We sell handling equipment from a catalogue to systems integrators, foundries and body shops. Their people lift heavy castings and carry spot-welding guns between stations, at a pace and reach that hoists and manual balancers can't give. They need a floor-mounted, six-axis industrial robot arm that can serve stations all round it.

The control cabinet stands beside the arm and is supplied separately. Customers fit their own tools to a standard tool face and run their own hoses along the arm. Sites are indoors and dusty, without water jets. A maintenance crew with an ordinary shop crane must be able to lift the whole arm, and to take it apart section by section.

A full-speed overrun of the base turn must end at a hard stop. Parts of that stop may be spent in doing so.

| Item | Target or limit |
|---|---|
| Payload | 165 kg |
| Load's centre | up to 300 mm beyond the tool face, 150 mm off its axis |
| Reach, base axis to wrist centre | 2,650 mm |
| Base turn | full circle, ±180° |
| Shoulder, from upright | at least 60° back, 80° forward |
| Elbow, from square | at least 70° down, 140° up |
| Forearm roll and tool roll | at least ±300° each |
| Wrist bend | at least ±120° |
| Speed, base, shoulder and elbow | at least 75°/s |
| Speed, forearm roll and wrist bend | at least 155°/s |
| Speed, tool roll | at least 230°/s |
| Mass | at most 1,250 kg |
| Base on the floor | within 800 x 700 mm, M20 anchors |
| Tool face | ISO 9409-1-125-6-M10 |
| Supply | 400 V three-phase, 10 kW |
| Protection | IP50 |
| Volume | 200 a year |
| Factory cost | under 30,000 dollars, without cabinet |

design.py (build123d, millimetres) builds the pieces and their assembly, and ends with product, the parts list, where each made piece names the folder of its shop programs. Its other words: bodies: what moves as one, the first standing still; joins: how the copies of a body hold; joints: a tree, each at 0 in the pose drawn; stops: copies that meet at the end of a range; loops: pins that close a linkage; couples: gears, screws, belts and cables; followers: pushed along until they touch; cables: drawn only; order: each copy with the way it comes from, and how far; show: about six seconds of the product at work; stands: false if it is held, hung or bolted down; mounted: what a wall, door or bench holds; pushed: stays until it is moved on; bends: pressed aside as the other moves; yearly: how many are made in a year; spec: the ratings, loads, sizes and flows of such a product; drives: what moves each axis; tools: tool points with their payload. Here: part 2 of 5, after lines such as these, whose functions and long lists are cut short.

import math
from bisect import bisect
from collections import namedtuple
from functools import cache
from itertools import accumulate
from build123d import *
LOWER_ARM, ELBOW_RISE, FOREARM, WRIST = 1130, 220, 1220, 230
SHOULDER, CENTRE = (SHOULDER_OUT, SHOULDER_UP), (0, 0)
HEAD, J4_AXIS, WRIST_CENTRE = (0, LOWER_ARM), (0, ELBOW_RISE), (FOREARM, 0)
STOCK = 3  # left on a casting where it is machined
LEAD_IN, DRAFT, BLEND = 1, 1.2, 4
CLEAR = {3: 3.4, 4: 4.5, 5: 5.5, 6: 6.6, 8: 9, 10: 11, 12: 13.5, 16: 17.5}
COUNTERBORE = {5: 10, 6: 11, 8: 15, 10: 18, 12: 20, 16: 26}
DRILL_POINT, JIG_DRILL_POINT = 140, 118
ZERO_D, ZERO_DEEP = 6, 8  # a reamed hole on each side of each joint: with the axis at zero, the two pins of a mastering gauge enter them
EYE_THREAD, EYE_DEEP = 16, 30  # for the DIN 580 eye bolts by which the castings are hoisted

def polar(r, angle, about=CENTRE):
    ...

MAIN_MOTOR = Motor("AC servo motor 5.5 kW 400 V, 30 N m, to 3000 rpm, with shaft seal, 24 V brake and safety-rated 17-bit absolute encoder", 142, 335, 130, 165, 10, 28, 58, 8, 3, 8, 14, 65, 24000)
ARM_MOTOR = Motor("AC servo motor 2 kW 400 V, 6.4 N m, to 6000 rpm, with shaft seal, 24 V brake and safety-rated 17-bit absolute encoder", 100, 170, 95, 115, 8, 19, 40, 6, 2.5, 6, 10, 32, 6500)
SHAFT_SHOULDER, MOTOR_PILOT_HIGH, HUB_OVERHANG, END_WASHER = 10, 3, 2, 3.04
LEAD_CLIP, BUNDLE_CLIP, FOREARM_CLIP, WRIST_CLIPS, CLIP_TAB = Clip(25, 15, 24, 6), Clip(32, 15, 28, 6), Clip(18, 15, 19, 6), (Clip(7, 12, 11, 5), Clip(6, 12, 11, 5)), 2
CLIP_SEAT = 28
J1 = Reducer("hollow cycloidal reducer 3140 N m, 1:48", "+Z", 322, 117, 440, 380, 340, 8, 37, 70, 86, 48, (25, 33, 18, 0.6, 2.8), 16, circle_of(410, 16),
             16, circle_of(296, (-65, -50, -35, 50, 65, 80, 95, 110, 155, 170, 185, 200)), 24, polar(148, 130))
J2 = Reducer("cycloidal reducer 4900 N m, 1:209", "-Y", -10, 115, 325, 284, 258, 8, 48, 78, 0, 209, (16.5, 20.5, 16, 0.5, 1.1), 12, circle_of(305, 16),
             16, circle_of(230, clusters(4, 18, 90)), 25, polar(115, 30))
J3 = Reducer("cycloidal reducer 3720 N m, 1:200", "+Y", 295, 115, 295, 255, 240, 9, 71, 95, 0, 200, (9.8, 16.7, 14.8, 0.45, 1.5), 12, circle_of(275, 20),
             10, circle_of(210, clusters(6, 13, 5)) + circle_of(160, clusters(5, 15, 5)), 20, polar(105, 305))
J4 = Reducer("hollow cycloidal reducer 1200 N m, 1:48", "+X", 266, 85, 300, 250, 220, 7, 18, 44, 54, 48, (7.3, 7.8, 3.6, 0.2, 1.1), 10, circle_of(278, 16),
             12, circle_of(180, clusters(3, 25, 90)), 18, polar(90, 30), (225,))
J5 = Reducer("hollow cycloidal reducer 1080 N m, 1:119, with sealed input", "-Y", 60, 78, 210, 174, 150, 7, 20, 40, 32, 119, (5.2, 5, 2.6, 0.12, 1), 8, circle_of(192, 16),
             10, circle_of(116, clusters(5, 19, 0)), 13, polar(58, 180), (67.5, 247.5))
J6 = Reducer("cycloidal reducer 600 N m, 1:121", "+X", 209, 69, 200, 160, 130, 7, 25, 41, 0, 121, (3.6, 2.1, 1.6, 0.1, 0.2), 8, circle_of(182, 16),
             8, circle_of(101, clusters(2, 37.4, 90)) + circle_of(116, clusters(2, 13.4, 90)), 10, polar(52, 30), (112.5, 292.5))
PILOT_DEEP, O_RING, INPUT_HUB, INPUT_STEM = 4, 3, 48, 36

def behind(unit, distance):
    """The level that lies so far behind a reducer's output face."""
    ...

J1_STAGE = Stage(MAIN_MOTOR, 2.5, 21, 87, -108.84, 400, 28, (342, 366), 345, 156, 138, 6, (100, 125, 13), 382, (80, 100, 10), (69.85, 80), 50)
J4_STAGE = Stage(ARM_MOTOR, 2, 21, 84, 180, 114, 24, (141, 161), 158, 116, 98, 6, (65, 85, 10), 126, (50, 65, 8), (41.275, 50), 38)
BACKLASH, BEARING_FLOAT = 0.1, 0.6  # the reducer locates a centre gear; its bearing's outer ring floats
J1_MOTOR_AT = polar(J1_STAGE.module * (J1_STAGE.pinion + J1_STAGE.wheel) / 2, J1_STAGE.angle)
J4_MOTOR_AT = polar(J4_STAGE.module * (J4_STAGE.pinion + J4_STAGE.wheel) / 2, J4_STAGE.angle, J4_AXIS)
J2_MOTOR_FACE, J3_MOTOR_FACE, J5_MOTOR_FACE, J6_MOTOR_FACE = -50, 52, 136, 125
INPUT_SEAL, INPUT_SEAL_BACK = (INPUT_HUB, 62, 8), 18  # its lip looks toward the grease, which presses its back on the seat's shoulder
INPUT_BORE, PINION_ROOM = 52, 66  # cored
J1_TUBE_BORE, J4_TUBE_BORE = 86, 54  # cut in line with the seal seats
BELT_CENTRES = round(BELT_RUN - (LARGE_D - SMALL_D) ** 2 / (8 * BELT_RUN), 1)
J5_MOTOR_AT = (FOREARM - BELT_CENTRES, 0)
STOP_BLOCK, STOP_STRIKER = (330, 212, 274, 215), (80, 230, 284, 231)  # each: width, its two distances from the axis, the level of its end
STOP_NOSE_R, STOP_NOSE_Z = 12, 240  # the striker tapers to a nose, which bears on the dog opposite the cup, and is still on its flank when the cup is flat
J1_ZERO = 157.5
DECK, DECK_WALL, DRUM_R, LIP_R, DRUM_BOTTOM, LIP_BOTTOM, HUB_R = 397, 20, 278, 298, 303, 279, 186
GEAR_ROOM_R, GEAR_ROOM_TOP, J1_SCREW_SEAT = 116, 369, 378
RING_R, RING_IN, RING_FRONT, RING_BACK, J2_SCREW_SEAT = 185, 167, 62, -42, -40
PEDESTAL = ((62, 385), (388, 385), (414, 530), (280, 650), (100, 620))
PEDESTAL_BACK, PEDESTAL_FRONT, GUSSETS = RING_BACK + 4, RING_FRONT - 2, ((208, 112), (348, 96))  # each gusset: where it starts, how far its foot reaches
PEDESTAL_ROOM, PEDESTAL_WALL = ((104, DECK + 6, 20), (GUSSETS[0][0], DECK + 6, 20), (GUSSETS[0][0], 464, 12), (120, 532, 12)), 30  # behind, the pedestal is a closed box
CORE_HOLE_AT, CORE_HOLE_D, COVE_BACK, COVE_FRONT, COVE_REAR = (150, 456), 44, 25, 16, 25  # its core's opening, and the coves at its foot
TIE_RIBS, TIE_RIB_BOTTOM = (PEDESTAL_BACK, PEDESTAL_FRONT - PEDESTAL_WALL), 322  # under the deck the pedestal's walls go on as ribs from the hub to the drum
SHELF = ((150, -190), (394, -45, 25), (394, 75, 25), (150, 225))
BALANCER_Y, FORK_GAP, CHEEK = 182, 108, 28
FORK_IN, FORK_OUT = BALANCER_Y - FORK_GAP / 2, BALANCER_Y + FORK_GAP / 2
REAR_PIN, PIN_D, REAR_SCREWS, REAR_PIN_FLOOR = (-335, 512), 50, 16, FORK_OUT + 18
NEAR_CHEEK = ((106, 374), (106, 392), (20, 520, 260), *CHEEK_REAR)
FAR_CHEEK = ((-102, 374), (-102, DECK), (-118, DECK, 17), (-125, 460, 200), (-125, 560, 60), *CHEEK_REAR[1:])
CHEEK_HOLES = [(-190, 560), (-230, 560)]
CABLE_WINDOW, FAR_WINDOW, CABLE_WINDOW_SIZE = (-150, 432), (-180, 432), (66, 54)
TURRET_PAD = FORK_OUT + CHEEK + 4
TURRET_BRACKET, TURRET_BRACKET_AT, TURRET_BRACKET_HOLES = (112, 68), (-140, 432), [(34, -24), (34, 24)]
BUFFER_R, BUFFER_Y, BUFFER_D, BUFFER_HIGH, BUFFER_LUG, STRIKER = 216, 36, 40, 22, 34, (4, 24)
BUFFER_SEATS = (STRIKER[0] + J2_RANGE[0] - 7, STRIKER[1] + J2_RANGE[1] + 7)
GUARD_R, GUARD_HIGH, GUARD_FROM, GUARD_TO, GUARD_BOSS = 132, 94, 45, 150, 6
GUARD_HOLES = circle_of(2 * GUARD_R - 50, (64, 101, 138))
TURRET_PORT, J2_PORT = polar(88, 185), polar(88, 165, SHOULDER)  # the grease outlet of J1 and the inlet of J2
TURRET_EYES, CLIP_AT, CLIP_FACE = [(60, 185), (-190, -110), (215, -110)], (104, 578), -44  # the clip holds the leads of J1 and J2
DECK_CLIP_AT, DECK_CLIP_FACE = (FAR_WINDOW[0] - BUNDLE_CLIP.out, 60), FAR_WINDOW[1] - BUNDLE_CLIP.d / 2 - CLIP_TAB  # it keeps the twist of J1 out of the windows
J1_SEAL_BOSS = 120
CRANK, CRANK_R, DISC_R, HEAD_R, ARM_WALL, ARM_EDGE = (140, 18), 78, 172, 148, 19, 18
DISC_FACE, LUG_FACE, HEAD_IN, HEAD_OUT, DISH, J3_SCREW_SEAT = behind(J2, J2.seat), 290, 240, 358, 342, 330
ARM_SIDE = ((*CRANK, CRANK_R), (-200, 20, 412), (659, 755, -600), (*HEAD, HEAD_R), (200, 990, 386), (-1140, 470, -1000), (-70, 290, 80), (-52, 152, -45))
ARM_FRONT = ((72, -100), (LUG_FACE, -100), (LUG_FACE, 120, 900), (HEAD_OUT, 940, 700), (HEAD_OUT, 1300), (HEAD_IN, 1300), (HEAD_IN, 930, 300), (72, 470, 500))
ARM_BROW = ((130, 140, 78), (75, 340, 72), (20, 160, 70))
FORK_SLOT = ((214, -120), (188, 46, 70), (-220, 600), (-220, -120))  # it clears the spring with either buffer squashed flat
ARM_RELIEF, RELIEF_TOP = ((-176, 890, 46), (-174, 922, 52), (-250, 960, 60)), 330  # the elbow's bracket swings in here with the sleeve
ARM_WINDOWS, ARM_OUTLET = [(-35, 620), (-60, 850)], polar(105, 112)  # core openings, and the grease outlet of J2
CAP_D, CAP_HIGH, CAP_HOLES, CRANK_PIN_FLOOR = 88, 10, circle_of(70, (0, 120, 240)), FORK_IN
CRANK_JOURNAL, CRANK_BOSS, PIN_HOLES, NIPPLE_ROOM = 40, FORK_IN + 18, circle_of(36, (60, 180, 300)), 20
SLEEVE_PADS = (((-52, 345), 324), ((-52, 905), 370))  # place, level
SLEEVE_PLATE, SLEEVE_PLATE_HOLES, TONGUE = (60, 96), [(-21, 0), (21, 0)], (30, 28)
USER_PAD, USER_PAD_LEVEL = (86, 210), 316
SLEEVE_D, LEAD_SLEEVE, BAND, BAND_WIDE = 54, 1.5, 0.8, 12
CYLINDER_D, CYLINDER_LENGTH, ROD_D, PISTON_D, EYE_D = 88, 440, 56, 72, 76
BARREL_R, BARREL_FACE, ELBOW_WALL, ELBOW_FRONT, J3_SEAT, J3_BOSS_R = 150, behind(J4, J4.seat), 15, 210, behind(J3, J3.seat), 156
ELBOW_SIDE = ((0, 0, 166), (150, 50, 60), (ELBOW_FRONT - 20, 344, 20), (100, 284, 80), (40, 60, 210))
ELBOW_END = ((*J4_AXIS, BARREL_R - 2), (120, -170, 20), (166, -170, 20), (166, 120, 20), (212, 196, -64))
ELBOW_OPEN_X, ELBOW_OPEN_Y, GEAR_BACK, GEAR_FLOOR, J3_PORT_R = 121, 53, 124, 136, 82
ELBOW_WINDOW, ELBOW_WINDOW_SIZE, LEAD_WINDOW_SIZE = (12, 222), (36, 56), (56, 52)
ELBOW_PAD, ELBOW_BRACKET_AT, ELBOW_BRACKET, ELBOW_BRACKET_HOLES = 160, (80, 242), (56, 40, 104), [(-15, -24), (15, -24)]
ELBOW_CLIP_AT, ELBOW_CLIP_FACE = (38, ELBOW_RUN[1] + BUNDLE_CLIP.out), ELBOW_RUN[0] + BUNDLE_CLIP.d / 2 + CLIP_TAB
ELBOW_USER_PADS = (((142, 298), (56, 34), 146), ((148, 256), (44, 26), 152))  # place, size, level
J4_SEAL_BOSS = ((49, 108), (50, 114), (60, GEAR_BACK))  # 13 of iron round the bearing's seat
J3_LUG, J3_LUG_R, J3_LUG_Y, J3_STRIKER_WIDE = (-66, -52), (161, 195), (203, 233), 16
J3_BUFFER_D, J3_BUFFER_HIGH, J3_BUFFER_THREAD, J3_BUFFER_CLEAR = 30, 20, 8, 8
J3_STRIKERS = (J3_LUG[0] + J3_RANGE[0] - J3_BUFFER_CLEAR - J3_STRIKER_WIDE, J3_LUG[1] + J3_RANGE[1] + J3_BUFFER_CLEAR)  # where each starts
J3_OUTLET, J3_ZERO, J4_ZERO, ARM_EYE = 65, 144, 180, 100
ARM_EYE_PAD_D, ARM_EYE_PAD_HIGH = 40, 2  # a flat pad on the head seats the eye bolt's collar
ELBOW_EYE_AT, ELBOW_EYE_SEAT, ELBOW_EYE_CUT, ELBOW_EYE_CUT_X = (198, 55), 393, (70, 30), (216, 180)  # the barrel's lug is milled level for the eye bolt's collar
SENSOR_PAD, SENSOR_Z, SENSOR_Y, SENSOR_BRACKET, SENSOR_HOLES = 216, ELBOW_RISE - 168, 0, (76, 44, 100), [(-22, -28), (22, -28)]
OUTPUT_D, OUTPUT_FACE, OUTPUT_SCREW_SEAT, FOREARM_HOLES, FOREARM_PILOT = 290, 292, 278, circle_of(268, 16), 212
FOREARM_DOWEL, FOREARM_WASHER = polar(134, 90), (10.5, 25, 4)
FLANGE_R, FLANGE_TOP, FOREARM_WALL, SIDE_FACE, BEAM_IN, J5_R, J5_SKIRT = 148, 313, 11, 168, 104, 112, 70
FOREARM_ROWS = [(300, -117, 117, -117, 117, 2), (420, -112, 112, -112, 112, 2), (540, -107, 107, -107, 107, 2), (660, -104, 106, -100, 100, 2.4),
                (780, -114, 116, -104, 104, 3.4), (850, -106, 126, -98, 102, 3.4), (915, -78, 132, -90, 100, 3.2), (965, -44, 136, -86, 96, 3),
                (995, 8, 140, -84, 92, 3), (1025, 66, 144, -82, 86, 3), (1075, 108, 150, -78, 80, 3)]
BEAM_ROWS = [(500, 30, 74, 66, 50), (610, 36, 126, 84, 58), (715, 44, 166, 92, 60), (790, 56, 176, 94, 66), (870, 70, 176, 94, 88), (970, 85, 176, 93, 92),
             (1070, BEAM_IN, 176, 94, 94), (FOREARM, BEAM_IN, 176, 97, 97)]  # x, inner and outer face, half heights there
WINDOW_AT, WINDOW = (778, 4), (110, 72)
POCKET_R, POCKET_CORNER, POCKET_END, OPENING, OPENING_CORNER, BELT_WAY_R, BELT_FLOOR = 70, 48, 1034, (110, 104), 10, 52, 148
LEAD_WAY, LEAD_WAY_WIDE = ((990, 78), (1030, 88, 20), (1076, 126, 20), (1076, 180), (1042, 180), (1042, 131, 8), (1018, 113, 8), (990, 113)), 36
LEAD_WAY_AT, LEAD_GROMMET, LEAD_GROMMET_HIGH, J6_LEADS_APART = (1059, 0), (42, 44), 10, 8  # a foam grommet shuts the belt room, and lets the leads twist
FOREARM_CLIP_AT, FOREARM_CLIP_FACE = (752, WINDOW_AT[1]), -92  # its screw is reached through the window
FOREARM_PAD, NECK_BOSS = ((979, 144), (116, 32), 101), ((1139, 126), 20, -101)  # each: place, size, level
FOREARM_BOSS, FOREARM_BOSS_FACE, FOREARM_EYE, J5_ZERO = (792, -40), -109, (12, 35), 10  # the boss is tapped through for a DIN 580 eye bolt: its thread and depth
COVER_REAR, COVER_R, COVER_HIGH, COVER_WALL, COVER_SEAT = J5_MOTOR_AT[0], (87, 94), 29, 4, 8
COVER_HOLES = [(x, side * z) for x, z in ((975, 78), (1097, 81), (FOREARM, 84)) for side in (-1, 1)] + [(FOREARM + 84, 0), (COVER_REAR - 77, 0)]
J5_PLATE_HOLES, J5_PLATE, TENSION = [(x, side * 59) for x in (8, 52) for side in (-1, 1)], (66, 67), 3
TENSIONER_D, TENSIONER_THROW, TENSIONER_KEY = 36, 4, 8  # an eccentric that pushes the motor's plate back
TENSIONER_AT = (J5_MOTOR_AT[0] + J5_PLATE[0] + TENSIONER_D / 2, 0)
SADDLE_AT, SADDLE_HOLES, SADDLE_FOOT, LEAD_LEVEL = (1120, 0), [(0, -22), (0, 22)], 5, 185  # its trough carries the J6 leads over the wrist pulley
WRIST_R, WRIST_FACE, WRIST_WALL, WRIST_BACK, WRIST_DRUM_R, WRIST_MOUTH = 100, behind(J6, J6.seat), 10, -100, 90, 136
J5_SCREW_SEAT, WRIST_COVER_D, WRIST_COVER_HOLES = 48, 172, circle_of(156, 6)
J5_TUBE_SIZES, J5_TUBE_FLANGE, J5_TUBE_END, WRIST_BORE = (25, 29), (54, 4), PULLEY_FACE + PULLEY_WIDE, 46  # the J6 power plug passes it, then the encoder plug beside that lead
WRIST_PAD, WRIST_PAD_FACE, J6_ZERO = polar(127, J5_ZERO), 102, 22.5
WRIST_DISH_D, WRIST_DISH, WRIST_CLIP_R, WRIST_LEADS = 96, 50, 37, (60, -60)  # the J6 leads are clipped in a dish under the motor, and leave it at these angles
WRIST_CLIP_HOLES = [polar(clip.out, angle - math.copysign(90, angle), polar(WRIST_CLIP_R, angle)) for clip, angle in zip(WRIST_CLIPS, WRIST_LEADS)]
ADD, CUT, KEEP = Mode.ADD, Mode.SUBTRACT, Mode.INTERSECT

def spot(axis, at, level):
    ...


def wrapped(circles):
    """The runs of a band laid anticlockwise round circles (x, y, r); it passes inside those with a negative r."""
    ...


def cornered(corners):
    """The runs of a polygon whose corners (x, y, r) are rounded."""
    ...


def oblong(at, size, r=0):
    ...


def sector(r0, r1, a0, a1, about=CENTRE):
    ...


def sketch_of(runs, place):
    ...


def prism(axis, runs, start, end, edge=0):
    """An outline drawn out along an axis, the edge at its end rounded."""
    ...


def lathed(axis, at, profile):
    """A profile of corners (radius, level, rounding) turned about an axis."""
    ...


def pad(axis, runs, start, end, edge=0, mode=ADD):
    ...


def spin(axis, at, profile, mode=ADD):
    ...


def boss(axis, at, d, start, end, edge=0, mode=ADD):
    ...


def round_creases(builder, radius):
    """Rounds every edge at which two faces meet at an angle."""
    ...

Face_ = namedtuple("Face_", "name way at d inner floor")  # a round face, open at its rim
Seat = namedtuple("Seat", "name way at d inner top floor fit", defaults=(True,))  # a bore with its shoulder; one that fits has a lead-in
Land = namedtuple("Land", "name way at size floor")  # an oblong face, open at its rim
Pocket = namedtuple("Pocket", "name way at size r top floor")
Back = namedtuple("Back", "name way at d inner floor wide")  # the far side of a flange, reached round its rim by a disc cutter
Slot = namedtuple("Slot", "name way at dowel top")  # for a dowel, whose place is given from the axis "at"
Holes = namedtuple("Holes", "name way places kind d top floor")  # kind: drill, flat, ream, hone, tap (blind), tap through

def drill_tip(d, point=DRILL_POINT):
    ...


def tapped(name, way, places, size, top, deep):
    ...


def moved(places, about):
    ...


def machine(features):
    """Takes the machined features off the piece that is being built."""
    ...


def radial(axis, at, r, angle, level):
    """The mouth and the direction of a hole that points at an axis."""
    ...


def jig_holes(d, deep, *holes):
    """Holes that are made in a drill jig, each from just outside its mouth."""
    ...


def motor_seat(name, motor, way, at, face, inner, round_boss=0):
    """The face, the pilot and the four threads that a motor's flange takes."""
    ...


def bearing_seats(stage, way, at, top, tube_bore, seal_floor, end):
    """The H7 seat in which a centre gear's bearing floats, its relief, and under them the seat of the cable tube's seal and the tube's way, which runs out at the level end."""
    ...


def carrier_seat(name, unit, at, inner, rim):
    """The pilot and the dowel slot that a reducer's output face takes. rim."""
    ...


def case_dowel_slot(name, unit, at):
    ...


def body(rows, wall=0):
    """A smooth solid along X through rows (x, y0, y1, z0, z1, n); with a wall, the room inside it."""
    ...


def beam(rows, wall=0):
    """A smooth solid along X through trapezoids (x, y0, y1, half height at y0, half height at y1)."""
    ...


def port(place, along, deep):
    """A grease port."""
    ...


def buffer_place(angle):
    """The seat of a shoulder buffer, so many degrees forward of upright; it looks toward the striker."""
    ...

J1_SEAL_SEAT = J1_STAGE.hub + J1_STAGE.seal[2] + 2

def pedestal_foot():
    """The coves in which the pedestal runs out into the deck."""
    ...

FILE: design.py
@cache
def turret_casting():
    stage, under = J1_STAGE, DECK - DECK_WALL
    with BuildPart() as turret:
        spin("Z", CENTRE, [(0, DRUM_BOTTOM), (LIP_R - 14, DRUM_BOTTOM, 8), (LIP_R + 2, 320, 12), (DRUM_R - 8, 346, 24), (DRUM_R - 8, 370, 5), (DRUM_R, 376, 4), (DRUM_R, DECK, 6), (0, DECK)])
        pad("Z", sector(272, 293, -25, 25), 316, LIP_BOTTOM, edge=3)  # lip under the shoulder
        pad("Z", cornered(SHELF), 373, DECK, edge=6)
        for y in (-30, 14, 58):  # ribs under the shelf
            pad("Y", cornered([(250, 312), (284, 312), (384, 376), (250, 376)]), y - 7, y + 7)
        pad("Y", cornered(PEDESTAL), PEDESTAL_BACK, PEDESTAL_FRONT)
        add(pedestal_foot())
        pad("Y", cornered([(232, DECK + 6, 8), (364, DECK + 6, 8), (386, 520), (232, 520)]), PEDESTAL_FRONT + COVE_FRONT, 24, edge=6, mode=CUT)
        room = prism("Y", cornered(PEDESTAL_ROOM), PEDESTAL_BACK + PEDESTAL_WALL, PEDESTAL_FRONT - PEDESTAL_WALL)
        add(room.fillet(10, room.edges().filter_by(Plane.XZ)), mode=CUT)
        boss("Y", CORE_HOLE_AT, CORE_HOLE_D, RING_BACK, 0, mode=CUT)
        for x, foot in GUSSETS:  # gussets under the arm's disc; its crank passes over them
            pad("X", cornered([(20, 390), (foot, 390), (foot, DECK + 4), (RING_FRONT + 4, 428, 20), (RING_FRONT + 2, 470), (20, 470)]), x, x + 22)
        spin("Y", SHOULDER, [(0, J2_MOTOR_FACE - STOCK), (100, J2_MOTOR_FACE - STOCK), (101, RING_BACK), (166, RING_BACK, 10), (RING_R, -10, 25), (RING_R, RING_FRONT, 4), (0, RING_FRONT)])
        pad("Y", cornered([(340, 760), (416, 760), (416, 808, 4), (340, 812)]), -14, 12)  # lug on the ring
        for angle in BUFFER_SEATS:
            with Locations(buffer_place(angle)):
                add(prism("Z", oblong((0, math.copysign(10, angle)), (48, 68), 20), -BUFFER_LUG, 0, edge=3))
        for outline, y in ((FAR_CHEEK, FORK_IN - CHEEK), (NEAR_CHEEK, FORK_OUT)):
            cheek = prism("Y", cornered(outline), y, y + CHEEK)
            add(cheek.fillet(3, [e for e in cheek.edges() if abs(abs(e.center().Y - y - CHEEK / 2) - CHEEK / 2) < 1e-4]))
        pad("Z", cornered([(-280, FORK_IN - 20), (60, FORK_IN - 20), (60, FORK_OUT + 20), (-280, FORK_OUT + 20)]), 378, DECK)
        pad("Y", oblong(TURRET_BRACKET_AT, (TURRET_BRACKET[0] - 4, TURRET_BRACKET[1] - 4), 5), FORK_OUT + 5, TURRET_PAD + STOCK)
        pad("Y", oblong(CABLE_WINDOW, CABLE_WINDOW_SIZE, 15), FORK_OUT - 5, TURRET_PAD + 10, mode=CUT)
        pad("Y", oblong(FAR_WINDOW, CABLE_WINDOW_SIZE, 15), FORK_IN - CHEEK - 5, FORK_IN + 5, mode=CUT)
        boss("Z", CENTRE, J1_SEAL_BOSS, under, stage.face)
        boss("Z", DECK_CLIP_AT, 24, DECK - 2, DECK_CLIP_FACE + STOCK)
        pad("Z", oblong(J1_MOTOR_AT, (stage.motor.frame + 2,) * 2, 18), under, stage.face + STOCK)
        for at in GUARD_HOLES:
            boss("Z", at, 24, under, DECK + GUARD_BOSS + STOCK)
        rim, seal = behind(J1, 5), stage.seal[1] / 2 - STOCK
        spin("Z", CENTRE, [(0, 290), (258, 290), (255, under, 10), (HUB_R + 2, under, 10), (HUB_R, rim, 3), (J1.carrier / 2 - STOCK, rim), (J1.carrier / 2 - STOCK, J1.face - STOCK),
                           (GEAR_ROOM_R, J1.face - STOCK), (GEAR_ROOM_R - 1, GEAR_ROOM_TOP, 6), (stage.bearing[1] / 2 - STOCK, GEAR_ROOM_TOP), (stage.bearing[1] / 2 - STOCK, stage.hub - STOCK),
                           (seal, stage.hub - STOCK), (seal, J1_SEAL_SEAT - STOCK), (J1_TUBE_BORE / 2 - STOCK, J1_SEAL_SEAT - STOCK), (J1_TUBE_BORE / 2 - STOCK, 420), (0, 420)], CUT)
        between = prism("Z", sector(HUB_R - 6, DRUM_R - 14, -45, 45), DRUM_BOTTOM, DECK)
        add([between & prism("X", cornered([(y, under + 2), (y, TIE_RIB_BOTTOM, 6), (y + PEDESTAL_WALL, TIE_RIB_BOTTOM, 6), (y + PEDESTAL_WALL, under + 2)]), 0, DRUM_R) for y in TIE_RIBS])
        wide, near, far, end = STOP_STRIKER
        taper = [(0, STOP_NOSE_Z), (wide / 2 - STOP_NOSE_R, 320), (wide / 2 - STOP_NOSE_R, DECK), (STOP_NOSE_R - wide / 2, DECK), (STOP_NOSE_R - wide / 2, 320)]
        striker = prism("X", cornered([(-near, under + 2), (10 - DRUM_R, under + 2), (12 - DRUM_R, 346), (-far, 320), (-far, end), (-near, end)]), -wide, wide)
        add(striker & prism("Y", wrapped([(*at, STOP_NOSE_R) for at in taper]), -LIP_R, 0))  # meets the stop dog
        for at in TURRET_EYES:
            boss("Z", at, 44, DECK - 2, DECK + 2 + STOCK)
            boss("Z", at, 44, under + 2, under - 22, edge=6)
        boss("Y", CLIP_AT, 22, RING_BACK + 8, CLIP_FACE - STOCK)
        spin("Z", J1_MOTOR_AT, [(0, 326), (PINION_ROOM / 2, 326, 3), (PINION_ROOM / 2, stage.face - 1), (62, stage.face - 1), (62, 420), (0, 420)], CUT)
        floor, seal = J2.face + STOCK, J2_MOTOR_FACE + INPUT_SEAL_BACK + STOCK
        spin("Y", SHOULDER, [(0, 70), (RING_IN, 70), (RING_IN, J2.face + 5, 3), (J2.carrier / 2 - STOCK, J2.face + 5), (J2.carrier / 2 - STOCK, floor), (28, floor), (28, seal),
                             (INPUT_BORE / 2, seal), (INPUT_BORE / 2, J2_MOTOR_FACE + 1), (62, J2_MOTOR_FACE + 1), (62, -70), (0, -70)], CUT)
        pad("Y", wrapped([(*SHOULDER, 10), (*J2_PORT, 10)]), floor + 1, J2.face - 8, edge=3, mode=CUT)  # leads the grease to the reducer's middle
    return turret.part


TURRET_CUTS = [
    *carrier_seat("J1", J1, CENTRE, 2 * GEAR_ROOM_R, 5),
    *bearing_seats(J1_STAGE, "-Z", CENTRE, GEAR_ROOM_TOP, J1_TUBE_BORE, J1_SEAL_SEAT, J1_STAGE.face),
    Holes("J1 screw holes", "-Z", J1.holes, "drill", CLEAR[J1.screw], J1.face, DECK + 1),
    *[Face_("Guard boss", "+Z", at, 28, 0, DECK + GUARD_BOSS) for at in GUARD_HOLES],
    Holes("Bundle clip seat", "+Z", [DECK_CLIP_AT], "flat", CLIP_SEAT, DECK_CLIP_FACE + STOCK, DECK_CLIP_FACE),
    tapped("Bundle clip thread", "+Z", [DECK_CLIP_AT], BUNDLE_CLIP.screw, DECK_CLIP_FACE, 12),
    *motor_seat("J1 motor", MAIN_MOTOR, "+Z", J1_MOTOR_AT, J1_STAGE.face, PINION_ROOM),
    Holes("J1 screw seats", "+Z", J1.holes, "flat", COUNTERBORE[J1.screw], DECK, J1_SCREW_SEAT),
    tapped("Guard threads", "+Z", GUARD_HOLES, 6, DECK + GUARD_BOSS, 12),
    *[Face_("Eye bolt boss", "+Z", at, 48, 0, DECK + 2) for at in TURRET_EYES],
    tapped("Eye bolt threads", "+Z", TURRET_EYES, EYE_THREAD, DECK + 2, EYE_DEEP),
    *carrier_seat("J2", J2, SHOULDER, 56, 5),
    Seat("Input seal seat", "+Y", SHOULDER, INPUT_SEAL[1], INPUT_BORE, J2.face, J2_MOTOR_FACE + INPUT_SEAL_BACK),
    Holes("J2 screw holes", "+Y", moved(J2.holes, SHOULDER), "drill", CLEAR[J2.screw], J2.face, RING_BACK - 1),
    Land("Bracket pad", "+Y", TURRET_BRACKET_AT, TURRET_BRACKET, TURRET_PAD),
    tapped("Bracket threads", "+Y", moved(TURRET_BRACKET_HOLES, TURRET_BRACKET_AT), 6, TURRET_PAD, 12),
    tapped("Spare threads", "+Y", CHEEK_HOLES, 10, FORK_OUT + CHEEK, 16),
    Holes("Pin screw holes", "+Y", moved([(0, -REAR_SCREWS), (0, REAR_SCREWS)], REAR_PIN), "drill", CLEAR[8], FORK_OUT + CHEEK, FORK_OUT + 10),
    Holes("Room for the grease gun", "+Y", [REAR_PIN], "drill", 16, FORK_OUT + CHEEK, FORK_OUT + 10),
    *motor_seat("J2 motor", MAIN_MOTOR, "-Y", SHOULDER, J2_MOTOR_FACE, INPUT_BORE, 204),
    Face_("Clip boss", "-Y", CLIP_AT, 26, 0, CLIP_FACE),
    tapped("Clip thread", "-Y", [CLIP_AT], 6, CLIP_FACE, 12),
    Holes("J2 screw seats", "-Y", moved(J2.holes, SHOULDER), "flat", COUNTERBORE[J2.screw], RING_BACK, J2_SCREW_SEAT),
    Holes("Balancer pin bore", "-Y", [REAR_PIN], "hone", PIN_D, FORK_IN - CHEEK, REAR_PIN_FLOOR),
]
TURRET_PORTS = [(spot("Z", TURRET_PORT, DECK + 1), Vector(0, 0, -1), 30), (spot("Y", J2_PORT, J2_MOTOR_FACE - 1), Vector(0, 1, 0), 38)]
BUFFER_THREAD, BUFFER_THREAD_DEEP, BUFFER_STUD = 10, 18, 14
J2_ZERO = math.degrees(math.atan2(CRANK[1], CRANK[0]))
TURRET_ZEROS = [radial("Z", CENTRE, LIP_R - 3, J1_ZERO, 320), radial("Y", SHOULDER, RING_R, J2_ZERO, 20)]


def make_turret():
    with BuildPart() as turret:
        add(turret_casting())
        machine(TURRET_CUTS)
        for grease in TURRET_PORTS:
            port(*grease)
        with Locations(*map(buffer_place, BUFFER_SEATS)):
            Hole(BUFFER_THREAD / 2, BUFFER_THREAD_DEEP)
        jig_holes(ZERO_D, ZERO_DEEP, *TURRET_ZEROS)
    return turret.part


def arm_shell(inset, edge):
    """The lower arm's body as seen from its side and from its front, with rounded edges."""
    side = wrapped([(x, z, r - inset) for x, z, r in ARM_SIDE])
    front = cornered([(y + (inset if y < 280 else -inset), *rest) for y, *rest in ARM_FRONT])
    with BuildPart() as shell:
        pad("Y", side, 0, 400)
        pad("X", front, -300, 300, mode=KEEP)
        round_creases(shell, edge)
    return shell.part


@cache
def lower_arm_room():
    with BuildPart() as room:
        add(arm_shell(ARM_WALL, 8))
        boss("Y", HEAD, 2 * HEAD_R + 4, 0, 400, mode=CUT)
        pad("Y", cornered([(300, -200), (300, 130), (150, 130), (-220, FORK_SLOT[2][1] + 1.7 * ARM_WALL), (-220, -200)]), 0, 400, mode=CUT)
        pad("Y", wrapped([(x, z, r + ARM_WALL) for x, z, r in ARM_RELIEF]), 200, 400, mode=CUT)
    return room.part


ARM_EYE_HOLE = radial("Y", HEAD, HEAD_R + ARM_EYE_PAD_HIGH, ARM_EYE, J3.face + 20)

@cache
def lower_arm_casting():
    with BuildPart() as arm:
        add(arm_shell(0, ARM_EDGE))
        add(Solid.make_loft([sketch_of(wrapped([(x, z, r - inset) for x, z, r in ARM_BROW]), lambda p: spot("Y", p, y)).outer_wire() for inset, y in ((9, 74), (2.5, 77), (0, 84), (34, 260))], ruled=True))
        pad("Y", cornered(FORK_SLOT), FORK_IN, FORK_OUT, mode=CUT)
        pad("Y", wrapped(ARM_RELIEF), 200, RELIEF_TOP, edge=8, mode=CUT)
        pad("Y", wrapped([(0, 0, DISC_R), (40, 200, 60), (-70, 290, 72)]), DISC_FACE + 8, FORK_IN, edge=12)
        boss("Y", CENTRE, 2 * DISC_R - 4, DISC_FACE - STOCK, 100)
        pad("Y", sector(BUFFER_R - 22, BUFFER_R + 22, 90 - STRIKER[1], 90 - STRIKER[0]), 80, 20)  # meets the shoulder buffers
        fillet(arm.edges(Select.NEW), BLEND)
        boss("Y", CRANK, CAP_D + 8, LUG_FACE - 10, LUG_FACE + 2 + STOCK)
        fillet(arm.edges(Select.NEW), BLEND)
        for at, level in SLEEVE_PADS:
            pad("Y", oblong(at, (SLEEVE_PLATE[0] - 4, SLEEVE_PLATE[1] - 8), 8), level - 28, level + STOCK)
            fillet(arm.edges(Select.NEW), BLEND)
        pad("Y", oblong(USER_PAD, (48, 60), 5), LUG_FACE - 2, USER_PAD_LEVEL + STOCK)
        fillet(arm.edges(Select.NEW), BLEND)
        (inner, outer), low = J3_LUG_R, J3_LUG_Y[0]
        ring = lathed("Y", HEAD, [(140, 300), (140, HEAD_IN + 6), (inner, HEAD_IN - 2, 6), (inner, low, 3), (outer, low, 3), (outer, HEAD_IN + 6, 10)])
        add([ring & prism("Y", sector(100, 220, angle, angle + J3_STRIKER_WIDE, HEAD), 190, 310) for angle in J3_STRIKERS])  # they meet the elbow buffers
        boss("Y", CRANK, EYE_D - 4, FORK_IN - 4, CRANK_BOSS, edge=3)
        with BuildSketch(Plane(ARM_EYE_HOLE[0], z_dir=ARM_EYE_HOLE[1])):
            Circle(ARM_EYE_PAD_D / 2)
        extrude(amount=ARM_EYE_PAD_HIGH + STOCK)
        add(lower_arm_room(), mode=CUT)
        for at, (start, end) in zip(ARM_WINDOWS, ((60, 190), (150, 270))):
            pad("Y", oblong(at, (70, 120), 35), start, end, mode=CUT)
        pad("X", oblong((BALANCER_Y, 94), (50, 84), 25), 90, 240, mode=CUT)  # hand hole over the spring's eye
        boss("Y", CRANK, PIN_D - 2 * STOCK, CRANK_PIN_FLOOR + STOCK, 300, mode=CUT)
        bore = J2.body / 2 - STOCK
        spin("Y", CENTRE, [(0, 50), (bore, 50), (bore, 86), (bore + 5, 90), (bore + 5, 104, 3), (bore - 10, 110), (0, 110)], CUT)
        spin("Y", HEAD, [(0, 200), (J3.body / 2 + 4, 200), (J3.body / 2 + 4, J3.face - 5, 2), (J3.carrier / 2 - STOCK, J3.face - 5), (J3.carrier / 2 - STOCK, J3.face - STOCK),
                         (66, J3.face - STOCK), (60, DISH - 16, 10), (0, DISH - 16)], CUT)
        spin("Y", HEAD, [(0, DISH), (122, DISH, 12), (136, HEAD_OUT + 2), (0, HEAD_OUT + 2)], CUT)
    return arm.part


CAP_SEAT = LUG_FACE + 2
CRANK_DRILL, CRANK_BORE_END = PIN_D - 0.5, CRANK_PIN_FLOOR + 0.3  # the bush stands on the drill's cone, which ends 8 short of the grease room
LOWER_ARM_CUTS = [
    Face_("J2 face", "-Y", CENTRE, 2 * DISC_R, J2.body - 2 * STOCK, DISC_FACE),
    Seat("J2 case pilot", "-Y", CENTRE, J2.body, J2.body, DISC_FACE, 90),
    tapped("J2 case threads", "-Y", J2.case_holes, J2.case_screw, DISC_FACE, 23),
    case_dowel_slot("J2", J2, CENTRE),
    *carrier_seat("J3", J3, HEAD, 126, 5),
    Face_("Cap face", "+Y", CRANK, CAP_D + 12, 0, CAP_SEAT),
    *[Land("Sleeve pad", "+Y", at, SLEEVE_PLATE, level) for at, level in SLEEVE_PADS],
    Land("User pad", "+Y", USER_PAD, (52, 64), USER_PAD_LEVEL),
    Holes("Crank pin bore", "+Y", [CRANK], "hone", PIN_D, CAP_SEAT, CRANK_BORE_END),
    Holes("J3 screw seats", "+Y", moved(J3.holes, HEAD), "flat", COUNTERBORE[J3.screw], DISH, J3_SCREW_SEAT),
    Holes("J3 screw holes", "+Y", moved(J3.holes, HEAD), "drill", CLEAR[J3.screw], J3_SCREW_SEAT, J3.face - 1),
    tapped("Cap threads", "+Y", moved(CAP_HOLES, CRANK), 6, CAP_SEAT, 14),
    *[tapped("Sleeve plate threads", "+Y", moved(SLEEVE_PLATE_HOLES, at), 6, level, 12) for at, level in SLEEVE_PADS],
    tapped("User threads", "+Y", moved([(0, -16), (0, 16)], USER_PAD), 8, USER_PAD_LEVEL, 14),
]
ARM_PORTS = [(spot("Y", ARM_OUTLET, FORK_IN + 1), Vector(0, -1, 0), 24), (*radial("Y", HEAD, HEAD_R + 1, J3_OUTLET, J3.face + 17), 92)]  # the grease outlets of J2 and J3
ARM_ZEROS = [radial("Y", CRANK, CRANK_R, J2_ZERO, 105), radial("Y", HEAD, HEAD_R, J3_ZERO, 275)]


def make_lower_arm():
    with BuildPart() as arm:
        add(lower_arm_casting())
        machine(LOWER_ARM_CUTS)
        spin("Y", CRANK, [(0, CRANK_BORE_END - drill_tip(CRANK_DRILL, JIG_DRILL_POINT)), (CRANK_DRILL / 2, CRANK_BORE_END), (0, CRANK_BORE_END)], CUT)
        for grease in ARM_PORTS:
            port(*grease)
        jig_holes(ZERO_D, ZERO_DEEP, *ARM_ZEROS)
        jig_holes(EYE_THREAD, EYE_DEEP, ARM_EYE_HOLE)
    return arm.part


def elbow_shell(inset, edge=0):
    with BuildPart() as shell:
        pad("Y", wrapped([(x, z, r - inset) for x, z, r in ELBOW_SIDE]), -200, 250)
        pad("X", wrapped([(y, z, r - inset) for y, z, r in ELBOW_END]), -250, 250, mode=KEEP)
        if edge:
            round_creases(shell, edge)
    return shell.part


J4_SEAL_SEAT, J3_ROOM_FLOOR = J4_STAGE.hub - J4_STAGE.seal[2] - 3, J3_MOTOR_FACE + 34
ELBOW_PAD_AT, LEAD_WINDOW = moved([(0, -21), (-2, SLEEVE_D / 2 + 2)], ELBOW_BRACKET_AT)


@cache
def elbow_casting():
    stage, j3_back = J4_STAGE, behind(J3, J3.length + 3)
    with BuildPart() as elbow:
        add(elbow_shell(0, 10))
        add(elbow_shell(ELBOW_WALL), mode=CUT)
        pad("Y", cornered([(-200, -200), (20, -200), (ELBOW_OPEN_X, -40, 40), (ELBOW_OPEN_X, 400), (-200, 400)]), -200, ELBOW_OPEN_Y, mode=CUT)  # open behind, for the motors
        spin("X", J4_AXIS, [(0, J4_SEAL_BOSS[0][1]), *J4_SEAL_BOSS, (BARREL_R - 4, GEAR_BACK), (BARREL_R - 4, ELBOW_FRONT - 14), (BARREL_R + 1, ELBOW_FRONT - 8), (BARREL_R + 1, BARREL_FACE + STOCK), (0, BARREL_FACE + STOCK)])
        pad("X", oblong(J4_MOTOR_AT, (stage.motor.frame + 4,) * 2, 14), stage.face - STOCK, 178, edge=8)
        spin("Y", CENTRE, [(0, J3_MOTOR_FACE - STOCK), (98, J3_MOTOR_FACE - STOCK), (100, 108, 8), (J3_BOSS_R - 2, 160), (J3_BOSS_R, 180), (J3_BOSS_R, J3_SEAT + STOCK), (0, J3_SEAT + STOCK)])
        (inner, outer), top = J3_LUG_R, J3_LUG_Y[1]
        ring = lathed("Y", CENTRE, [(145, 132), (162, 132), (outer, 172, 20), (outer, top, 3), (inner, top, 3), (inner, J3_SEAT - 3, 2), (145, J3_SEAT - 3)])
        add(ring & prism("Y", sector(100, 220, *J3_LUG), 120, 250))  # carries the buffers
        pad("Y", cornered([(176, 340), (214, 340), (214, ELBOW_EYE_SEAT + STOCK, 6), (184, ELBOW_EYE_SEAT + STOCK, 8)]), 36, 74, edge=4)  # lug on the barrel
        for at, size, level in ELBOW_USER_PADS:
            pad("Y", oblong(at, size, 6), 112, level, edge=3)
        boss("X", ELBOW_CLIP_AT, 24, GEAR_BACK + 2, ELBOW_CLIP_FACE - STOCK)
        pad("Y", oblong(ELBOW_PAD_AT, (ELBOW_BRACKET[0], 30), 6), 130, ELBOW_PAD + STOCK)
        pad("X", oblong((SENSOR_Y, SENSOR_Z - 26), (SENSOR_BRACKET[0] - 6, 34), 6), 190, SENSOR_PAD + STOCK)
        pad("Y", oblong(LEAD_WINDOW, LEAD_WINDOW_SIZE, 22), 90, 170, mode=CUT)  # the leads come in here
        pad("Y", oblong(ELBOW_WINDOW, ELBOW_WINDOW_SIZE, 18), 120, 170, mode=CUT)
        pad("X", oblong((74, 14), (40, 70), 20), 135, 240, mode=CUT)
        add(lathed("Y", CENTRE, [(150, 128), (216, 128), (186, 196, 5), (150, 196)]) & prism("Y", cornered([CENTRE, polar(300, 33), polar(300, 81)]), 100, 220))  # stiffens the J3 boss
        for angle in (54, 68):  # pockets between its ribs
            pad("Y", cornered([(*polar(r, angle + a), 4) for r, a in ((J3_BOSS_R + 4, 0), (J3_BOSS_R + 25, 0), (J3_BOSS_R + 25, 10), (J3_BOSS_R + 4, 10))]), 200, 164, mode=CUT)
        bore, seat, seal = J4.body / 2 - STOCK, stage.hub + STOCK, J4_SEAL_SEAT + STOCK
        spin("X", J4_AXIS, [(0, 240), (bore, 240), (bore, 200), (bore + 5, 196), (bore + 5, GEAR_FLOOR + 2, 8), (stage.bearing[1] / 2 - STOCK, GEAR_FLOOR + 2), (stage.bearing[1] / 2 - STOCK, seat),
                            (stage.seal[1] / 2 - STOCK, seat), (stage.seal[1] / 2 - STOCK, seal), (J4_TUBE_BORE / 2 - STOCK, seal), (J4_TUBE_BORE / 2 - STOCK, 100), (0, 100)], CUT)
        spin("X", J4_MOTOR_AT, [(0, 100), (44.5, 100), (44.5, stage.face + 1), (PINION_ROOM / 2, stage.face + 1), (PINION_ROOM / 2, 175, 4), (0, 175)], CUT)
        bore, seal = J3.body / 2 - STOCK, J3_MOTOR_FACE + INPUT_SEAL_BACK + STOCK
        spin("Y", CENTRE, [(0, 220), (bore, 220), (bore, j3_back - 3), (122, 158, 6), (82, 116, 10), (78, J3_ROOM_FLOOR, 8), (28, J3_ROOM_FLOOR), (28, seal),
                           (INPUT_BORE / 2, seal), (INPUT_BORE / 2, J3_MOTOR_FACE + 1), (62, J3_MOTOR_FACE + 1), (62, 30), (0, 30)], CUT)
        pad("Y", oblong((0, 8 - J3_PORT_R), (20, 34), 10), J3_ROOM_FLOOR, 140, mode=CUT)  # the grease inlet opens into it
    return elbow.part


ELBOW_CUTS = [
    Face_("J3 face", "+Y", CENTRE, 2 * J3_BOSS_R + 4, J3.body - 2 * STOCK, J3_SEAT),
    Seat("J3 case pilot", "+Y", CENTRE, J3.body, J3.body, J3_SEAT, behind(J3, J3.length + 2)),
    Land("Bracket pad", "+Y", ELBOW_PAD_AT, (ELBOW_BRACKET[0] + 2, 32), ELBOW_PAD),
    tapped("J3 case threads", "+Y", J3.case_holes, J3.case_screw, J3_SEAT, 24),
    case_dowel_slot("J3", J3, CENTRE),
    Seat("Input seal seat", "+Y", CENTRE, INPUT_SEAL[1], INPUT_BORE, J3_ROOM_FLOOR, J3_MOTOR_FACE + INPUT_SEAL_BACK),
    tapped("Bracket threads", "+Y", moved(ELBOW_BRACKET_HOLES, ELBOW_BRACKET_AT), 6, ELBOW_PAD, 12),
    *[tapped("User threads", "+Y", moved([(-14, 0), (14, 0)], at), 6, level, 10) for at, _, level in ELBOW_USER_PADS],
    *motor_seat("J3 motor", MAIN_MOTOR, "-Y", CENTRE, J3_MOTOR_FACE, INPUT_BORE, 200),
    Face_("J4 face", "+X", J4_AXIS, 2 * BARREL_R + 6, J4.body - 2 * STOCK, BARREL_FACE),
    Land("Sensor pad", "+X", (SENSOR_Y, SENSOR_Z - 26), (SENSOR_BRACKET[0], 38), SENSOR_PAD),
    Pocket("Eye bolt seat", "+X", (ELBOW_EYE_AT[1], ELBOW_EYE_SEAT + ELBOW_EYE_CUT[1] / 2), ELBOW_EYE_CUT, 12, *ELBOW_EYE_CUT_X),
    Seat("J4 case pilot", "+X", J4_AXIS, J4.body, J4.body, BARREL_FACE, 196),
    *bearing_seats(J4_STAGE, "+X", J4_AXIS, GEAR_FLOOR + 2, J4_TUBE_BORE, J4_SEAL_SEAT, J4_SEAL_BOSS[0][1]),
    case_dowel_slot("J4", J4, J4_AXIS),
    tapped("J4 case threads", "+X", moved(J4.case_holes, J4_AXIS), J4.case_screw, BARREL_FACE, 21),
    tapped("Sensor bracket threads", "+X", moved(SENSOR_HOLES, (SENSOR_Y, SENSOR_Z)), 6, SENSOR_PAD, 12),
    *motor_seat("J4 motor", ARM_MOTOR, "-X", J4_MOTOR_AT, J4_STAGE.face, PINION_ROOM),
    Holes("Bundle clip seat", "-X", [ELBOW_CLIP_AT], "flat", CLIP_SEAT, ELBOW_CLIP_FACE - STOCK, ELBOW_CLIP_FACE),
    tapped("Bundle clip thread", "-X", [ELBOW_CLIP_AT], BUNDLE_CLIP.screw, ELBOW_CLIP_FACE, 12),
]
# The grease inlets of J4 and J3. Each charge passes the whole reducer: it leaves J4 at the front of its case, and J3 through its carrier and the lower arm's head
ELBOW_PORTS = [(Vector(172, BARREL_R - 1, ELBOW_RISE - 20), Vector(0, -1, 0), 30), (spot("Y", (0, -J3_PORT_R), J3_MOTOR_FACE - 1), Vector(0, 1, 0), 42)]
ELBOW_ZEROS = [radial("Y", CENTRE, J3_BOSS_R, J3_ZERO, J3_SEAT - 10), radial("X", J4_AXIS, BARREL_R + 1, J4_ZERO, BARREL_FACE - 10)]
ELBOW_EYE_HOLE = (spot("Z", ELBOW_EYE_AT, ELBOW_EYE_SEAT), Vector(0, 0, -1))
J3_BUFFERS = [Plane(spot("Y", polar(sum(J3_LUG_R) / 2, angle), sum(J3_LUG_Y) / 2), x_dir=(0, 1, 0), z_dir=spot("Y", polar(1, angle + turn), 0)) for angle, turn in zip(J3_LUG, (-90, 90))]
J3_BUFFER_HOLES = [(seat.origin, -seat.z_dir) for seat in J3_BUFFERS]


def make_elbow_housing():
    with BuildPart() as elbow:
        add(elbow_casting())
        machine(ELBOW_CUTS)
        for grease in ELBOW_PORTS:
            port(*grease)
        jig_holes(ZERO_D, ZERO_DEEP, *ELBOW_ZEROS)
        jig_holes(EYE_THREAD, EYE_DEEP, ELBOW_EYE_HOLE)
        jig_holes(J3_BUFFER_THREAD, BUFFER_STUD + 1, *J3_BUFFER_HOLES)
    return elbow.part


PLATE_SEAT = Pocket("Motor plate seat", "+Y", ((J5_MOTOR_AT[0] - 12 + POCKET_END) / 2, 0), (POCKET_END - J5_MOTOR_AT[0] + 12, 2 * POCKET_R), 12, J5_MOTOR_FACE + STOCK, J5_MOTOR_FACE)
PLATE_END = PLATE_SEAT._replace(name="Motor plate seat, rear end", at=J5_MOTOR_AT, size=(2 * POCKET_R,) * 2, r=POCKET_CORNER)
GROMMET_SEAT = Pocket("Grommet seat", "+Y", LEAD_WAY_AT, LEAD_GROMMET, 10.5, BELT_FLOOR, BELT_FLOOR - LEAD_GROMMET_HIGH)
BELT_WAY = Pocket("Belt way", "+Y", ((J5_MOTOR_AT[0] + FOREARM) / 2, 0), (BELT_CENTRES + 2 * BELT_WAY_R, 2 * BELT_WAY_R), BELT_WAY_R, BELT_FLOOR + STOCK, BELT_FLOOR)


@cache
def forearm_casting():
    j5_seat, j5_back = behind(J5, J5.seat), behind(J5, J5.length + 2)
    with BuildPart() as forearm:
        add(body(FOREARM_ROWS))
        add(beam(BEAM_ROWS))
        fillet(forearm.edges(Select.NEW), 10)
        pad("Y", oblong((900, 0), (900, 300)), SIDE_FACE + STOCK, 220, mode=CUT)
        boss("Y", WRIST_CENTRE, 2 * J5_R, SIDE_FACE - 4, J5_SKIRT, edge=3)
        boss("Y", WRIST_CENTRE, 2 * J5_R - 8, SIDE_FACE - 10, SIDE_FACE + STOCK)
        pad("Y", wrapped([(FOREARM + 40, 40, 50), (FOREARM + 44, 86, 26), (FOREARM - 10, 60, 30)]), 110, SIDE_FACE - 6, edge=6)  # lug on the J5 housing
        spin("X", CENTRE, [(0, OUTPUT_FACE - STOCK), (FLANGE_R, OUTPUT_FACE - STOCK), (FLANGE_R, FLANGE_TOP + STOCK, 2), (120, FLANGE_TOP + STOCK, 3), (110, FLANGE_TOP + 30), (0, FLANGE_TOP + 30)])
        add(body(FOREARM_ROWS[:-1], FOREARM_WALL) & prism("Z", cornered([(FLANGE_TOP + 3, -200), (1100, -200), (1100, 113), (FLANGE_TOP + 3, 113)]), -200, 200), mode=CUT)
        add(beam(BEAM_ROWS[1:5], FOREARM_WALL) & prism("Z", cornered([(630, 0), (836, 0), (836, SIDE_FACE - 12, 12), (630, SIDE_FACE - 12)]), -200, 200), mode=CUT)
        boss("X", CENTRE, FOREARM_PILOT - 2 * STOCK, 280, FLANGE_TOP + 10, mode=CUT)
        pad("Y", oblong(WINDOW_AT, WINDOW, WINDOW[1] / 2), 60, 200, mode=CUT)
        boss("Z", FOREARM_BOSS, 32, -78, FOREARM_BOSS_FACE, edge=3)
        pad("Z", oblong(*FOREARM_PAD[:2], 8), 82, FOREARM_PAD[2], edge=4)
        boss("Z", *NECK_BOSS[:2], -84, NECK_BOSS[2], edge=3)
        boss("Y", FOREARM_CLIP_AT, 22, FOREARM_CLIP_FACE, FOREARM_CLIP_FACE - 23, edge=2)
        for pocket in (PLATE_END, PLATE_SEAT, BELT_WAY):
            pad("Y", oblong(pocket.at, [size + 1 for size in pocket.size], pocket.r + 0.5), pocket.top, 200, mode=CUT)
        pad("Y", oblong(J5_MOTOR_AT, OPENING, OPENING_CORNER), 60, 200, mode=CUT)
        pad("Z", cornered(LEAD_WAY), -LEAD_WAY_WIDE / 2, LEAD_WAY_WIDE / 2, mode=CUT)
        spin("Y", WRIST_CENTRE, [(0, 60), (J5.flange / 2 + 2, 60), (J5.flange / 2 + 2, j5_seat - STOCK), (J5.body / 2 - STOCK, j5_seat - STOCK), (J5.body / 2 - STOCK, j5_back - STOCK),
                                 (32, j5_back - STOCK), (32, 160), (0, 160)], CUT)
    return forearm.part


FOREARM_CUTS = [
    Land("Side face", "+Y", (1013, 0), (646, 228), SIDE_FACE),
    PLATE_END, PLATE_SEAT, BELT_WAY, GROMMET_SEAT,
    Holes("Clip thread", "-Y", [FOREARM_CLIP_AT], "tap through", FOREARM_CLIP.screw, FOREARM_CLIP_FACE - 23, FOREARM_CLIP_FACE + 2),
    Holes("J5 zero hole", "+Y", [polar(J5_R - 11, J5_ZERO, WRIST_CENTRE)], "ream", ZERO_D, SIDE_FACE, SIDE_FACE - ZERO_DEEP),
    tapped("Cover threads", "+Y", COVER_HOLES, 6, SIDE_FACE, 14),
    tapped("Motor plate threads", "+Y", moved(J5_PLATE_HOLES, J5_MOTOR_AT) + moved([(0, TENSIONER_THROW)], TENSIONER_AT), 6, J5_MOTOR_FACE, 14),
    tapped("Saddle threads", "+Y", moved(SADDLE_HOLES, SADDLE_AT), 5, BELT_FLOOR, 11),
    Seat("J5 flange seat", "-Y", WRIST_CENTRE, J5.flange + 3, J5.body - 2 * STOCK, behind(J5, J5.seat - STOCK), behind(J5, J5.seat), False),
    Seat("J5 case pilot", "-Y", WRIST_CENTRE, J5.body, 64, behind(J5, J5.seat), behind(J5, J5.length + 2)),
    tapped("J5 case threads", "-Y", moved(J5.case_holes, WRIST_CENTRE), J5.case_screw, behind(J5, J5.seat), 18),
    case_dowel_slot("J5", J5, WRIST_CENTRE),
    Face_("Flange face", "-X", CENTRE, 2 * FLANGE_R + 4, FOREARM_PILOT - 2 * STOCK, OUTPUT_FACE),
    Seat("Flange pilot", "-X", CENTRE, FOREARM_PILOT, FOREARM_PILOT, OUTPUT_FACE, OUTPUT_FACE + 6),
    Back("Seat of the washers", "-X", CENTRE, 2 * FLANGE_R + 4, 242, FLANGE_TOP, 6),
    Holes("Flange holes", "-X", FOREARM_HOLES, "drill", CLEAR[10], OUTPUT_FACE, FLANGE_TOP + 2),
    Slot("Dowel slot", "-X", CENTRE, FOREARM_DOWEL, OUTPUT_FACE),
]
FOREARM_ZERO = radial("X", CENTRE, FLANGE_R, J4_ZERO, OUTPUT_FACE + 10)
FOREARM_EYE_HOLE = (spot("Z", FOREARM_BOSS, FOREARM_BOSS_FACE), Vector(0, 0, 1))
FOREARM_USER_THREAD = (6, 12)  # for the clamps of a user's hoses: its size and depth
FOREARM_USER_HOLES = [*((spot("Z", at, FOREARM_PAD[2]), Vector(0, 0, -1)) for at in moved([(-14, 0), (14, 0)], FOREARM_PAD[0])), (spot("Z", NECK_BOSS[0], NECK_BOSS[2]), Vector(0, 0, 1))]
PORT_WAY_D, PORT_WAY_DEEP = 14, 8  # through the skirt, to the grease ports of J5
PORT_WAYS = [radial("Y", WRIST_CENTRE, J5_R, angle, behind(J5, (J5.top + J5.seat) / 2)) for angle in J5.ports]


def make_forearm():
    with BuildPart() as forearm:
        add(forearm_casting())
        machine(FOREARM_CUTS)
        jig_holes(ZERO_D, ZERO_DEEP, FOREARM_ZERO)
        jig_holes(*FOREARM_EYE, FOREARM_EYE_HOLE)
        jig_holes(*FOREARM_USER_THREAD, *FOREARM_USER_HOLES)
        jig_holes(PORT_WAY_D, PORT_WAY_DEEP, *PORT_WAYS)
    return forearm.part


def cover_outline(inset):
    return wrapped([(COVER_REAR, 0, COVER_R[0] - inset), (FOREARM, 0, COVER_R[1] - inset)])


def cover_dome(rows):
    """A solid through the cover's outline, set in by so much at each level."""
    return Solid.make_loft([sketch_of(cover_outline(inset), lambda p: spot("Y", p, SIDE_FACE + high)).outer_wire() for inset, high in rows], ruled=True)


COVER_OUTSIDE = ((0, -STOCK), (0.5, 9), (3, 15), (9, 23), (16, 27), (26, COVER_HIGH))
COVER_INSIDE = ((14, -STOCK - 1), (15, 16), (20, 22), (28, COVER_HIGH - COVER_WALL))


@cache
def cover_casting():
    with BuildPart() as cover:
        add(cover_dome(COVER_OUTSIDE))
        add(cover_dome(COVER_INSIDE) - [lathed("Y", at, [(0, 0), (9, 0), (9, 300), (0, 300)]) for at in COVER_HOLES], mode=CUT)  # a boss stays round each screw
    return cover.part


COVER_CUTS = [
    Land("Joint face", "-Y", ((COVER_REAR + FOREARM) / 2 + 5, 0), (BELT_CENTRES + 190, 196), SIDE_FACE),
    Holes("Screw seats", "+Y", COVER_HOLES, "flat", COUNTERBORE[6], SIDE_FACE + COVER_HIGH, SIDE_FACE + COVER_SEAT),
    Holes("Screw holes", "+Y", COVER_HOLES, "drill", CLEAR[6], SIDE_FACE + COVER_SEAT, SIDE_FACE - 0.5),
]


def make_forearm_cover():
    with BuildPart() as cover:
        add(cover_casting())
        machine(COVER_CUTS)
    return cover.part

@cache
def wrist_casting():
    rim, relief = J5.face + PILOT_DEEP, J5_R + 3
    with BuildPart() as wrist:
        spin("X", CENTRE, [(0, 0), (WRIST_DRUM_R - 2, 0), (WRIST_DRUM_R + 2, 60, 150), (WRIST_R, 130, 100), (WRIST_R, WRIST_FACE + STOCK), (0, WRIST_FACE + STOCK)])
        spin("Y", CENTRE, [(0, WRIST_BACK - STOCK), (WRIST_DRUM_R - 2, WRIST_BACK - STOCK), (WRIST_DRUM_R + 6, 0, 300), (WRIST_DRUM_R + 4, rim, 5), (0, rim)])
        fillet(wrist.edges(Select.NEW), 6)
        spin("Y", CENTRE, [(0, rim), (relief, rim, 4), (relief, 120), (0, 120)], CUT)  # clears the forearm's J5 housing
        pad("Y", oblong(WRIST_PAD, (18, 40), 4), 86, WRIST_PAD_FACE + STOCK)
        bore = J6.body / 2 - STOCK
        barrel = lathed("X", CENTRE, [(0, 180), (bore, 180), (bore, 147), (bore + 6, 141, 4), (bore + 8, 110, 30), (WRIST_DRUM_R - WRIST_WALL, 50, 60), (WRIST_DRUM_R - WRIST_WALL - 4, 0), (0, 0)])
        add(barrel - lathed("Y", CENTRE, [(0, J5_SCREW_SEAT - 2), (relief + 8, J5_SCREW_SEAT - 2, 12), (relief + 8, 120), (0, 120)]), mode=CUT)
        spin("Y", CENTRE, [(0, WRIST_BACK - 10), (WRIST_MOUTH / 2, WRIST_BACK - 10), (WRIST_MOUTH / 2, WRIST_BACK + 18), (WRIST_DRUM_R - WRIST_WALL, WRIST_BACK + 30), (WRIST_DRUM_R - 5, 0, 200),
                           (WRIST_DRUM_R - 6, J5_SCREW_SEAT - 2, 8), (WRIST_BORE / 2, J5_SCREW_SEAT - 2, 6), (WRIST_BORE / 2, J5.face + STOCK), (J5.carrier / 2 - STOCK, J5.face + STOCK), (J5.carrier / 2 - STOCK, 80), (0, 80)], CUT)
        for angle in WRIST_LEADS:  # grooves in which the leads rise out of the dish
            pad("Y", wrapped([(*polar(r, angle), 8) for r in (WRIST_DISH_D / 2, WRIST_DISH_D / 2 + 12)]), 40, WRIST_DISH + 1, edge=3, mode=CUT)
    return wrist.part


WRIST_CUTS = [
    *carrier_seat("J5", J5, CENTRE, WRIST_BORE, PILOT_DEEP),
    Land("Zero pad", "+Y", WRIST_PAD, (22, 44), WRIST_PAD_FACE),
    Holes("J5 zero hole", "+Y", [WRIST_PAD], "ream", ZERO_D, WRIST_PAD_FACE, WRIST_PAD_FACE - ZERO_DEEP + 2),
    Seat("Cable tube seat", "+Y", CENTRE, J5_TUBE_FLANGE[0], WRIST_BORE, J5.face, J5.face - J5_TUBE_FLANGE[1]),
    Holes("J5 screw holes", "+Y", J5.holes, "drill", CLEAR[J5.screw], J5.face, J5_SCREW_SEAT - 3),
    Face_("Cover face", "-Y", CENTRE, 2 * WRIST_DRUM_R + 4, WRIST_MOUTH, WRIST_BACK),
    Seat("Dish for the clips", "-Y", CENTRE, WRIST_DISH_D, WRIST_BORE, J5_SCREW_SEAT - 2, WRIST_DISH, False),
    Holes("Clip threads", "+Y", WRIST_CLIP_HOLES, "tap through", WRIST_CLIPS[0].screw, J5.face, J5_SCREW_SEAT - 4),
    Holes("J5 screw seats", "-Y", J5.holes, "flat", COUNTERBORE[J5.screw], J5_SCREW_SEAT - 2, J5_SCREW_SEAT),
    tapped("Cover threads", "-Y", WRIST_COVER_HOLES, 5, WRIST_BACK, 11),
    Face_("J6 face", "+X", CENTRE, 2 * WRIST_R + 4, J6.body - 2 * STOCK, WRIST_FACE),
    Seat("J6 case pilot", "+X", CENTRE, J6.body, J6.body, WRIST_FACE, 142),
    tapped("J6 case threads", "+X", J6.case_holes, J6.case_screw, WRIST_FACE, 17),
    case_dowel_slot("J6", J6, CENTRE),
]
WRIST_ZERO = radial("X", CENTRE, WRIST_R, J6_ZERO, WRIST_FACE - 9)


def make_wrist_housing():
    with BuildPart() as wrist:
        add(wrist_casting())
        machine(WRIST_CUTS)
        jig_holes(ZERO_D, ZERO_DEEP, WRIST_ZERO)
    return wrist.part


# ---------------------------------------------------------------- turned and geared pieces, each about its own z
def tube_profile(bore, steps, chamfer=0.5):
    """A turned section: a bore, and outside it steps (diameter, from, to), the ends chamfered."""
    r, (first, z0, _), (last, _, z1) = bore / 2, steps[0], steps[-1]
    outside = [(d / 2, z) for d, *levels in steps for z in levels]
    outside = [(first / 2 - chamfer, z0), (first / 2, z0 + chamfer), *outside[1:-1], (last / 2, z1 - chamfer), (last / 2 - chamfer, z1)]
    return [(r, z0 + chamfer), (r + chamfer, z0), *outside, (r + chamfer, z1), (r, z1 - chamfer)] if bore else [(0, z0), *outside, (0, z1)]


def gear_outline(module, teeth):
    """Involute teeth of 20 degrees, one of them on x."""
    pitch = module * teeth / 2
    base, tip, root = pitch * math.cos(math.radians(20)), pitch + module, pitch - 1.25 * module
    involute = lambda r: math.tan(a := math.acos(min(base / r, 1))) - a
    half = lambda r: math.degrees((math.pi * module / 2 - BACKLASH) / (2 * pitch) + involute(pitch) - involute(r))
    start, runs = max(base, root + 0.35 * module), []
    foot = half(start) + math.degrees(0.2 * module / root)
    for k in range(teeth):
        a, step = 360 * k / teeth, 360 / teeth
        up, down = ([polar(r, a + side * half(r)) for r in (start, (start + tip) / 2, tip)] for side in (-1, 1))
        runs += [(polar(root, a - foot), up[0]), tuple(up), (up[2], down[2]), tuple(down[::-1]), (down[0], polar(root, a + foot)), (polar(root, a + foot), polar(root, a + step - foot))]
    return runs


def hub_length(motor):
    return motor.reach - SHAFT_SHOULDER + HUB_OVERHANG


def keyway_top(motor):
    return motor.shaft / 2 + motor.key_high + 0.3


def keyway(motor, start, end):
    pad("Z", oblong((keyway_top(motor) / 2, 0), (keyway_top(motor), motor.key)), start, end, mode=CUT)


def pinion_profile(stage):
    length, pitch_d = stage.length, stage.module * stage.pinion
    return tube_profile(stage.motor.shaft, [(pitch_d - 3 * stage.module - 1.5, 0, length - stage.width), (pitch_d + 2 * stage.module, length - stage.width, length)])


def pinion(stage):
    with BuildPart() as gear:
        spin("Z", CENTRE, pinion_profile(stage))
        pad("Z", gear_outline(stage.module, stage.pinion), -1, stage.length + 1, mode=KEEP)
        keyway(stage.motor, -1, stage.length + 1)
    return gear.part


def make_j1_pinion():
    return pinion(J1_STAGE)


def make_j4_pinion():
    return pinion(J4_STAGE)


GEAR_RECESS, GEAR_SCREW_SUNK = 3, 7


def gear_sizes(stage):
    """The centre gear's width, its length, and where its bearing starts."""
    width = stage.teeth[1] - stage.teeth[0]
    length = abs(stage.hub - stage.seat) + GEAR_RECESS
    return width, length, length - stage.bearing[2]
